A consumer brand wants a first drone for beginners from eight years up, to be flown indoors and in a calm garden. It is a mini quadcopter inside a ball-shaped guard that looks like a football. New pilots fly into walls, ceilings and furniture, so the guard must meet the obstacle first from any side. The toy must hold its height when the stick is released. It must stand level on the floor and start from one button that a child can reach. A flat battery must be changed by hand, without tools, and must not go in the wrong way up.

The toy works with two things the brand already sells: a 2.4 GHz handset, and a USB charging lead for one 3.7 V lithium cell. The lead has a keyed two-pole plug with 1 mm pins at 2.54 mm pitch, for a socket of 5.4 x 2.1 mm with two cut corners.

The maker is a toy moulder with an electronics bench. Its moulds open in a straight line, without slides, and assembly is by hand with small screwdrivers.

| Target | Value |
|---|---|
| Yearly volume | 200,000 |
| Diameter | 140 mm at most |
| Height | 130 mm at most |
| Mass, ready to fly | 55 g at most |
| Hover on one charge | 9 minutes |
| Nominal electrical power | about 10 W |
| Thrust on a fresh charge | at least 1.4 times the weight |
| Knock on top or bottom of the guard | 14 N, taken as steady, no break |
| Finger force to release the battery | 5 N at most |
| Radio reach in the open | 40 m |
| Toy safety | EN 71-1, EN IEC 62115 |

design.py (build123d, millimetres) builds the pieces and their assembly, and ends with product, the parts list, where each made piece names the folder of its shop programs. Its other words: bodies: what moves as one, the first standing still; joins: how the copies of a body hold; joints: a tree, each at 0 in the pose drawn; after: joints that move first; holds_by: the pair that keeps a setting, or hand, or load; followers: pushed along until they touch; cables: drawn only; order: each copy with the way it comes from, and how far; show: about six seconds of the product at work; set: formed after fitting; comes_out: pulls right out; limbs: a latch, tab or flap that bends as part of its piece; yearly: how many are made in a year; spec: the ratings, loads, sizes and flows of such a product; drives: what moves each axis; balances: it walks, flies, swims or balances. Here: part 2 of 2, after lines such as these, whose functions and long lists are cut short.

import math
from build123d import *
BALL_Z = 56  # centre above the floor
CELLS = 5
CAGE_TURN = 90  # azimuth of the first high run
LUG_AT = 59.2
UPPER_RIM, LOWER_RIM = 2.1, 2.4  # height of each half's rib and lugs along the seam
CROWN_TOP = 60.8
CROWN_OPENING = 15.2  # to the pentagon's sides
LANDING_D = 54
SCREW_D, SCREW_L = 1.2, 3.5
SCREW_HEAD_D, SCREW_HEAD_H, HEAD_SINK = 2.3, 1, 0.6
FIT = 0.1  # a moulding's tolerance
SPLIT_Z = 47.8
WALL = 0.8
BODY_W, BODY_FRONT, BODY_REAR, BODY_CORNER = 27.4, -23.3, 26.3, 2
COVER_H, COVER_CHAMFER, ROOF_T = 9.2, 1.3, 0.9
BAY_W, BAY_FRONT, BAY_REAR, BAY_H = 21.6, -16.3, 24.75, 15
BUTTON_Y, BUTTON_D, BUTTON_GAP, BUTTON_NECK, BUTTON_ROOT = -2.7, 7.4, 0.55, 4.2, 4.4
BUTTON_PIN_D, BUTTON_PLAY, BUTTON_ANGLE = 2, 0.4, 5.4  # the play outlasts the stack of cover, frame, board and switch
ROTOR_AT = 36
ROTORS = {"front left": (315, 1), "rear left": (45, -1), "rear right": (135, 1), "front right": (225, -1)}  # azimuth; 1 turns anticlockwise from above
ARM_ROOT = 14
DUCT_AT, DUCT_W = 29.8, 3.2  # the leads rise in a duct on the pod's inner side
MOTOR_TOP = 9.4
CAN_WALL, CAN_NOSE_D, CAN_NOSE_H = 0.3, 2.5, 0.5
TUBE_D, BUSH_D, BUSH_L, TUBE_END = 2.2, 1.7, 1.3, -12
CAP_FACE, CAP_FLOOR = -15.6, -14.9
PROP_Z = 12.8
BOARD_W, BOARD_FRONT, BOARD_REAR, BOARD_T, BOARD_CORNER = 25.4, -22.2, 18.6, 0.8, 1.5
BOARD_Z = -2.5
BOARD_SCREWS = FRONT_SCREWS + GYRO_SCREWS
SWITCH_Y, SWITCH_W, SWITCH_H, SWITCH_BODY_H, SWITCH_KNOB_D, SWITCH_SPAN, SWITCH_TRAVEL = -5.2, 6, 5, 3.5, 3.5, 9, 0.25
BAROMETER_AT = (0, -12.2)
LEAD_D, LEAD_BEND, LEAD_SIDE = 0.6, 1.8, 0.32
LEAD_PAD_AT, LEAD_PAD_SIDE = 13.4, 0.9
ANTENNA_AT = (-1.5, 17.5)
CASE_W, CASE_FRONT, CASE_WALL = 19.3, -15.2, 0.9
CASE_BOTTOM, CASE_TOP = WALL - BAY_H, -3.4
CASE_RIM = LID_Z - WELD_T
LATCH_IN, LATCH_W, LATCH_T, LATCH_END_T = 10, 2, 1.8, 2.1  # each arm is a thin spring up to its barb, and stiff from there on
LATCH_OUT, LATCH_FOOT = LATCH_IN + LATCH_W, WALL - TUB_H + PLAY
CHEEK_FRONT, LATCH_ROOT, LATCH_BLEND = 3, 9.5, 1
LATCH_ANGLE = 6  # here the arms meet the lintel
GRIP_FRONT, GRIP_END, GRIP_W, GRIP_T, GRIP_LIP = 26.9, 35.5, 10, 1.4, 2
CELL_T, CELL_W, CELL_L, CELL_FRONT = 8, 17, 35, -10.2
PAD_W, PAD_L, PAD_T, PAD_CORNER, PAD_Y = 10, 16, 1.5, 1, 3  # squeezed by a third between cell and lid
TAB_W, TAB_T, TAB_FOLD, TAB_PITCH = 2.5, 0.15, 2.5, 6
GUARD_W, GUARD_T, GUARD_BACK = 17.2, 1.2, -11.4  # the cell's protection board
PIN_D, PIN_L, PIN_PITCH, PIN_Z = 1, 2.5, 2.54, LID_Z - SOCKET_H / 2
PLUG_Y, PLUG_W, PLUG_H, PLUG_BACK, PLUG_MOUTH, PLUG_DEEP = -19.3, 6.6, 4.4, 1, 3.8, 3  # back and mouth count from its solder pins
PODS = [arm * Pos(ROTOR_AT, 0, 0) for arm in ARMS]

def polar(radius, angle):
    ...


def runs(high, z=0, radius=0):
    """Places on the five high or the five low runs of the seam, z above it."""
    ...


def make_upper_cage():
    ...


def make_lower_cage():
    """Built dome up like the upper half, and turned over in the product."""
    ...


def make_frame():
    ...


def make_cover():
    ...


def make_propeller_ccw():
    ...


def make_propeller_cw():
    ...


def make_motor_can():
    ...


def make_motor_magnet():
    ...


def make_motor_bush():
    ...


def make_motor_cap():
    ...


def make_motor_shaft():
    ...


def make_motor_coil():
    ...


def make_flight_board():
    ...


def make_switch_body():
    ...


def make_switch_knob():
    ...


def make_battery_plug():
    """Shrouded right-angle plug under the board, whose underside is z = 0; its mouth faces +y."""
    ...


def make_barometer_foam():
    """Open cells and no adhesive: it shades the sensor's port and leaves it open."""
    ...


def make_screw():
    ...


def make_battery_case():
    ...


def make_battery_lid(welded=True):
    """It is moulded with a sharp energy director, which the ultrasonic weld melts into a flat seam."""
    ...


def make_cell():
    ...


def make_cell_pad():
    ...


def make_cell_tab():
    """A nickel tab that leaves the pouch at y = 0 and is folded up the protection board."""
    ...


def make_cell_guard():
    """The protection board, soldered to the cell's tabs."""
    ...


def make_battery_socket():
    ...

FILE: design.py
if __name__ == "__main__":
    body = Pos(0, 0, SPLIT_Z)
    board = body * Pos(0, 0, BOARD_Z)
    parts = board * Pos(0, 0, BOARD_T)
    cell = body * Pos(0, CELL_FRONT, CASE_BOTTOM + CASE_WALL)
    upper = Pos(0, 0, BALL_Z) * Rot(0, 0, CAGE_TURN)
    lower = Pos(0, 0, BALL_Z) * Rot(0, 0, CAGE_TURN + 180) * Rot(180, 0, 0)
    motors = [body * pod * Pos(0, 0, MOTOR_TOP) for pod in PODS]
    hubs = [body * pod * Pos(0, 0, PROP_Z) * Rot(0, 0, 90) for pod in PODS]
    can, magnet, bush, cap, shaft, coil = make_motor_can(), make_motor_magnet(), make_motor_bush(), make_motor_cap(), make_motor_shaft(), make_motor_coil()
    ccw, cw, screw, tab = make_propeller_ccw(), make_propeller_cw(), make_screw(), make_cell_tab()
    assembly = Compound(children=[
        body * make_frame(),  # Frame-1
        body * make_cover(),  # Cover-1
        upper * make_upper_cage(),  # Upper cage-1
        lower * make_lower_cage(),  # Lower cage-1
        *[lower * place * screw for place in runs(True, LOWER_RIM - HEAD_SINK, LUG_AT) + runs(False, LOWER_RIM - HEAD_SINK, LUG_AT)],  # Cage screw
        *[place * ccw for place in hubs[0::2]],  # Propeller CCW
        *[place * cw for place in hubs[1::2]],  # Propeller CW
        *[place * can for place in motors],  # Motor can
        *[place * Pos(0, 0, TUBE_END) * magnet for place in motors],  # Motor magnet
        *[place * Pos(0, 0, z) * bush for place in motors for z in (CAN_NOSE_H - BUSH_L, TUBE_END)],  # Motor bush
        *[place * cap for place in motors],  # Motor brush cap
        *[place * shaft for place in motors],  # Motor shaft
        *[place * coil for place in motors],  # Motor coil
        board * make_flight_board(),  # Flight board-1
        *[parts * Pos(x, y, 0) * screw for x, y in BOARD_SCREWS],  # Board screw
        parts * Pos(0, SWITCH_Y, 0) * make_switch_body(),  # Power switch-1
        parts * Pos(0, SWITCH_Y, 0) * make_switch_knob(),  # Switch knob-1
        board * Pos(0, PLUG_Y, 0) * make_battery_plug(),  # Battery plug-1
        parts * Pos(*BAROMETER_AT, 0) * make_barometer_foam(),  # Barometer foam-1
        body * make_battery_case(),  # Battery case-1
        body * make_battery_lid(),  # Battery lid-1
        cell * make_cell(),  # Cell-1
        cell * Pos(0, PAD_Y - CELL_FRONT, CELL_T) * make_cell_pad(),  # Cell pad-1
        *[cell * Pos(way * TAB_PITCH / 2, 0, CELL_T / 2) * tab for way in (1, -1)],  # Cell tab
        body * Pos(0, GUARD_BACK, CASE_BOTTOM + CASE_WALL) * make_cell_guard(),  # Protection board-1
        body * Pos(0, GUARD_BACK - GUARD_T, PIN_Z) * make_battery_socket(),  # Battery socket-1
    ])

RED, BLACK = "#f0181e plastic", "#1c1c1e plastic"
SCREW = f"TAPPING {SCREW_D}x{SCREW_L}"
MOTOR = "716 coreless brushed drone motor, 7 x 16 can, 1 mm shaft, 3.7 V, 1.1 A, 0.8 ohm, 46000 rpm"
SWITCH = "tactile switch 6 x 6 x 5, surface mount, 1.6 N"
CELL = "lithium polymer pouch cell 801735, 3.7 V, 500 mAh, 25 C, with solder tabs"
MOTOR_PARTS = ("Motor can", "Motor magnet", "Motor brush cap", "Motor shaft", "Motor coil")
PROPELLERS = [f"Propeller {'CCW' if hand > 0 else 'CW'}-{k // 2 + 1}" for k, (_, hand) in enumerate(ROTORS.values())]
CAGE_SCREWS = [f"Cage screw-{k + 1}" for k in range(2 * CELLS)]
CELL_PARTS = ["Cell-1", "Cell tab-1", "Cell tab-2"]
KNOCK = 14  # newtons, 30 times the ball's weight; it lasts milliseconds but stands as a steady load
BODY_KNOCK = 11  # the share of it that the struts pass to the body
BOARD_TOP = SPLIT_Z + BOARD_Z + BOARD_T


def motor_lead(azimuth, side):
    """From the brush cap under the can, up the duct and along the arm's channel to its pad on the board."""
    cap, arm_z = SPLIT_Z + MOTOR_TOP + CAP_FACE, SPLIT_Z - 0.5
    rise, bend, pad_z = DUCT_AT + WALL + LEAD_D + 0.1, LEAD_BEND + 0.05, BOARD_TOP + LEAD_D / 2
    down, up, inward = (0, -1), (0, 1), (-1, 0)
    way = [(ROTOR_AT, LEAD_SIDE, cap, down), (ROTOR_AT - bend, LEAD_SIDE, cap - bend, inward), (rise + bend, LEAD_SIDE, cap - bend, inward),
           (rise, LEAD_SIDE, cap, up), (rise, LEAD_SIDE, arm_z - bend, up), (rise - bend, LEAD_SIDE, arm_z, inward),
           (ARM_ROOT + 5, LEAD_SIDE, arm_z, inward), (LEAD_PAD_AT + 0.8, LEAD_PAD_SIDE, pad_z, inward), (LEAD_PAD_AT, LEAD_PAD_SIDE, pad_z, inward)]
    points = []
    for radius, offset, z, (along, upward) in way:
        (x, y), (u, v) = polar(radius, azimuth), polar(side * offset, azimuth + 90)
        points.append(["frame", [x + u, y + v, z], [*polar(along, azimuth), upward]])
    return points


def antenna():
    """A quarter wave of stiff wire that rises from its pad and runs forward under the roof."""
    x, y = ANTENNA_AT
    return [["frame", [x, y, BOARD_TOP], [0, 0, 1]], ["frame", [x - 1, y - 4, BOARD_TOP + 7], [-0.2, -1, 0]], ["frame", [x - 4, y - 26, BOARD_TOP + 7], [0, -1, 0]]]


product = {
    "name": "K26 caged mini quadcopter",
    "yearly": 200000,
    "pieces": {
        "Frame": {"folder": "frame", "material": "PA6", "finish": RED},
        "Cover": {"folder": "cover", "material": "PP", "finish": RED},
        "Upper cage": {"folder": "upper_cage", "material": "PA6", "finish": RED},
        "Lower cage": {"folder": "lower_cage", "material": "PA6", "finish": RED},
        "Propeller CCW": {"folder": "propeller_ccw", "material": "PA6", "finish": BLACK},
        "Propeller CW": {"folder": "propeller_cw", "material": "PA6", "finish": BLACK},
        "Battery case": {"folder": "battery_case", "material": "ABS", "finish": RED},
        "Battery lid": {"folder": "battery_lid", "material": "ABS", "finish": RED, "set": True},
        "Flight board": {"folder": "flight_board", "material": "FR4", "finish": "green"},
        "Barometer foam": {"folder": "barometer_foam", "material": "foam", "finish": "black foam"},
        "Cell pad": {"folder": "cell_pad", "material": "foam", "finish": "black foam"},
        "Cage screw": {"bought": SCREW},
        "Board screw": {"bought": SCREW},
        "Motor can": {"bought": MOTOR, "material": "steel, nickel plated", "finish": "nickel", "grams": 0.95},
        "Motor magnet": {"bought": MOTOR, "material": "NdFeB", "finish": "dark grey", "grams": 1.1},
        "Motor bush": {"bought": MOTOR, "material": "sintered bronze", "finish": "bronze", "grams": 0.015},
        "Motor brush cap": {"bought": MOTOR, "material": "PA6", "finish": "black plastic", "grams": 0.05},
        "Motor shaft": {"bought": MOTOR, "material": "stainless steel", "finish": "steel", "grams": 0.12},
        "Motor coil": {"bought": MOTOR, "material": "copper", "finish": "copper", "grams": 0.5},
        "Power switch": {"bought": SWITCH, "material": "PA6", "finish": "black plastic", "grams": 0.25},
        "Switch knob": {"bought": SWITCH, "material": "acetal", "finish": "grey plastic", "grams": 0.03},
        "Battery plug": {"bought": "keyed two-pole right-angle battery plug, 1 mm pins, 9 A (15 A for 10 s)", "material": "PA6, gold-plated brass", "finish": "black plastic", "grams": 0.22},
        "Cell": {"bought": CELL, "material": "foil pouch, lithium polymer", "finish": "silver foil", "grams": 11},
        "Cell tab": {"bought": CELL, "material": "nickel", "finish": "nickel", "grams": 0.01},
        "Protection board": {"bought": "1S protection circuit 17 x 9, 10 A, with its own NTC thermistor cut-out", "material": "FR4 under polyimide tape", "finish": "yellow tape", "grams": 0.4},
        "Battery socket": {"bought": "keyed two-pole battery socket for 1 mm pins, 9 A (15 A for 10 s)", "material": "PA6, gold-plated brass", "finish": "black plastic", "grams": 0.15},
    },
    "bodies": {
        "frame": ["Frame-1"],
        **{f"{name} rotor": [PROPELLERS[k], f"Motor shaft-{k + 1}", f"Motor coil-{k + 1}"] for k, name in enumerate(ROTORS)},
        "battery": ["Battery case-1", "Battery lid-1", *CELL_PARTS, "Cell pad-1", "Protection board-1", "Battery socket-1"],
        "knob": ["Switch knob-1"],
    },
    "joins": [
        ["Cover-1", "Frame-1", "snap"],
        *[[f"Motor can-{k + 1}", "Frame-1", "press"] for k in range(len(ROTORS))],
        *[[PROPELLERS[k], f"Motor shaft-{k + 1}", "press"] for k in range(len(ROTORS))],
        ["Power switch-1", "Flight board-1", "solder"],
        ["Battery plug-1", "Flight board-1", "solder"],
        ["Cell pad-1", "Cell-1", "glue"],  # self-adhesive
        *[[copy, "Protection board-1", "solder"] for copy in ("Cell tab-1", "Cell tab-2", "Battery socket-1")],
        ["Battery lid-1", "Battery case-1", "weld"],  # ultrasonic, by the lid's energy director
    ],
    "joints": [
        *[{"name": name, "type": "hinge", "on": "frame", "moves": f"{name} rotor", "at": [*polar(ROTOR_AT, azimuth), SPLIT_Z + MOTOR_TOP], "axis": [0, 0, hand]}
          for name, (azimuth, hand) in ROTORS.items()],
        {"name": "battery", "type": "slide", "on": "frame", "moves": "battery", "at": [0, BODY_REAR, SPLIT_Z + PIN_Z], "axis": [0, 1, 0], "range": [0, 80],
         "comes_out": True, "after": {"latch": LATCH_ANGLE}, "holds_by": ["latch", "Frame-1"]},
        {"name": "switch", "type": "slide", "on": "frame", "moves": "knob", "at": [0, SWITCH_Y, BOARD_TOP + SWITCH_H], "axis": [0, 0, -1], "range": [0, SWITCH_TRAVEL]},
    ],
    "limbs": [
        {"name": "button", "of": "Cover-1", "box": [[-BUTTON_D / 2 - 0.2, BUTTON_Y - BUTTON_D / 2 - 0.2, 0], [BUTTON_D / 2 + 0.2, BUTTON_Y + BUTTON_ROOT, COVER_H + 1]],
         "at": [0, BUTTON_Y + BUTTON_ROOT, SPLIT_Z + COVER_H - ROOF_T / 2], "axis": [1, 0, 0], "range": [0, BUTTON_ANGLE]},
        {"name": "latch", "of": "Battery lid-1", "box": [[-LATCH_OUT - 1, LATCH_ROOT, LATCH_FOOT - GRIP_LIP - 1], [LATCH_OUT + 1, GRIP_END + 1, CASE_RIM - FIT / 2]],
         "at": [0, LATCH_ROOT, SPLIT_Z + LATCH_FOOT + LATCH_T / 2], "axis": [1, 0, 0], "range": [0, LATCH_ANGLE]},
    ],
    "followers": [{"joint": "switch", "between": ["Switch knob-1", "button"], "toward": -1}],
    # Direct drive at 0.755 mN m per ampere. Hover: 0.47 mN m, 0.7 A, 29,000 rpm. Full throttle on a full cell: 1.08 A, 36,500 rpm and
    # 1.6 times the weight in thrust. The peak is that of four motors at the board's current limit; the speed is that without load.
    "drives": [{"joint": name, "by": [f"Motor can-{k + 1}", f"Motor shaft-{k + 1}"], "rated": 0.0005, "peak": 0.0014, "speed": 46000 * 6, "brake": False}
               for k, name in enumerate(ROTORS)],
    "balances": True,  # it flies
    # VBAT: 3.7 V from the cell through its protection board (10 A), socket and plug J1 (9 A, 15 A for 10 s); 2.8 A in hover, 4.3 A at full
    # throttle. It also feeds the white LED. The pack is charged outside, by a USB lead with its own charger and the same keyed plug.
    # +3V0: 3.0 V, 40 mA from regulator U5, for controller U1, radio U2, gyroscope and accelerometer U3, barometer U4 and the red LED.
    # Motors M1 to M4: from VBAT through low-side MOSFETs Q1 to Q4 (5 A) with flyback diodes, on two 30 AWG leads each, 0.87 ohm in all;
    # red and blue lead to the clockwise motors, white and black to the others. There are no brakes, encoders or fans.
    # With the pack's 0.1 ohm, a full cell drives 4.3 A through one blocked motor and 13 A through four. U1 reads the sum at shunt R12,
    # holds it to CURRENT_LIMIT within a millisecond, and stops all four when it stays 1.5 A over what their throttles ask for 0.1 s.
    # Power button SW1 goes to U1's wake pin: it stops the PWM, and pull-downs hold the MOSFETs off. The antenna wire hangs on U2.
    # Switched off, the chips sleep on the live +3V0 rail, and the cell gives 50 uA.
    "cables": [
        *[{"d": LEAD_D, "finish": f"{colour} pvc", "through": motor_lead(azimuth, side)}
          for azimuth, hand in ROTORS.values() for side, colour in zip((hand, -hand), ("white", "black") if hand > 0 else ("red", "blue"))],
        {"d": LEAD_D, "finish": "grey pvc", "through": antenna()},
    ],
    "order": [
        {"put": ["Frame-1"]},
        *[{"put": [*[f"{part}-{k + 1}" for part in MOTOR_PARTS], f"Motor bush-{2 * k + 1}", f"Motor bush-{2 * k + 2}"], "from": [0, 0, 1], "travel": 12} for k in range(len(ROTORS))],
        {"group": "board", "steps": [
            {"put": ["Flight board-1"]},
            {"put": ["Power switch-1", "Switch knob-1"], "from": [0, 0, 1], "travel": 6},
            {"put": ["Battery plug-1"], "from": [0, 0, -1], "travel": 6}]},
        {"put": ["@board"], "from": [0, 0, 1], "travel": 25},
        {"put": [f"Board screw-{k + 1}" for k in range(len(BOARD_SCREWS))], "from": [0, 0, 1], "travel": 10},
        # Here the motors' leads are laid in the arms and soldered to the board, as is the antenna
        {"group": "cover", "steps": [  # on its back, so that the foam stays in its well until the frame is snapped on
            {"put": ["Cover-1"]},
            {"put": ["Barometer foam-1"], "from": [0, 0, -1], "travel": 8}]},
        {"put": ["@cover"], "from": [0, 0, 1], "travel": 22},
        {"put": PROPELLERS, "from": [0, 0, 1], "travel": 8},
        {"put": ["Lower cage-1"], "from": [0, 0, -1], "travel": 35},
        {"put": ["Upper cage-1"], "from": [0, 0, 1], "travel": 25},
        {"put": CAGE_SCREWS, "from": [0, 0, -1], "travel": 8},
        {"group": "pack", "steps": [
            {"put": CELL_PARTS},
            {"put": ["Protection board-1"], "from": [0, -1, 0], "travel": 6},
            {"put": ["Battery socket-1"], "from": [0, -1, 0], "travel": 6}]},
        {"group": "battery", "steps": [
            {"put": ["Battery case-1"]},
            {"put": ["@pack"], "from": [0, 0, 1], "travel": 14},
            {"put": ["Cell pad-1"], "from": [0, 0, 1], "travel": 6},
            {"put": ["Battery lid-1"], "from": [0, 0, 1], "travel": 6}]},
        {"put": ["@battery"], "from": [0, 1, 0], "travel": 80},
    ],
    "show": [
        {"move": {"button": BUTTON_ANGLE}, "seconds": 0.4},
        {"move": {"button": 0}, "seconds": 0.3},
        {"light": True, "seconds": 0.5},
        {"move": {name: 540 for name in ROTORS}, "seconds": 1.5},
        {"move": {name: 4320 for name in ROTORS}, "seconds": 3.5, "steady": True},
    ],
    "spec": {"size": [125, 125, 115], "grams": 44, "volts": 3.7, "watts": 10, "run_hours": 0.15,
             "loads": [*[{"on": "Lower cage-1", "newtons": KNOCK, "way": [0, 0, 1], "at": [0, way * (LANDING_D / 2 + 0.5), 0]} for way in (-1, 1)],  # on a rib, and between two
                       {"on": "Frame-1", "newtons": BODY_KNOCK, "way": [0, 0, -1], "at": [0, BAY_FRONT + 3, SPLIT_Z - BAY_H]},
                       {"on": "Upper cage-1", "newtons": KNOCK, "way": [0, 0, -1], "at": [0, -CROWN_OPENING - 0.5, BALL_Z + CROWN_TOP]}]},
}
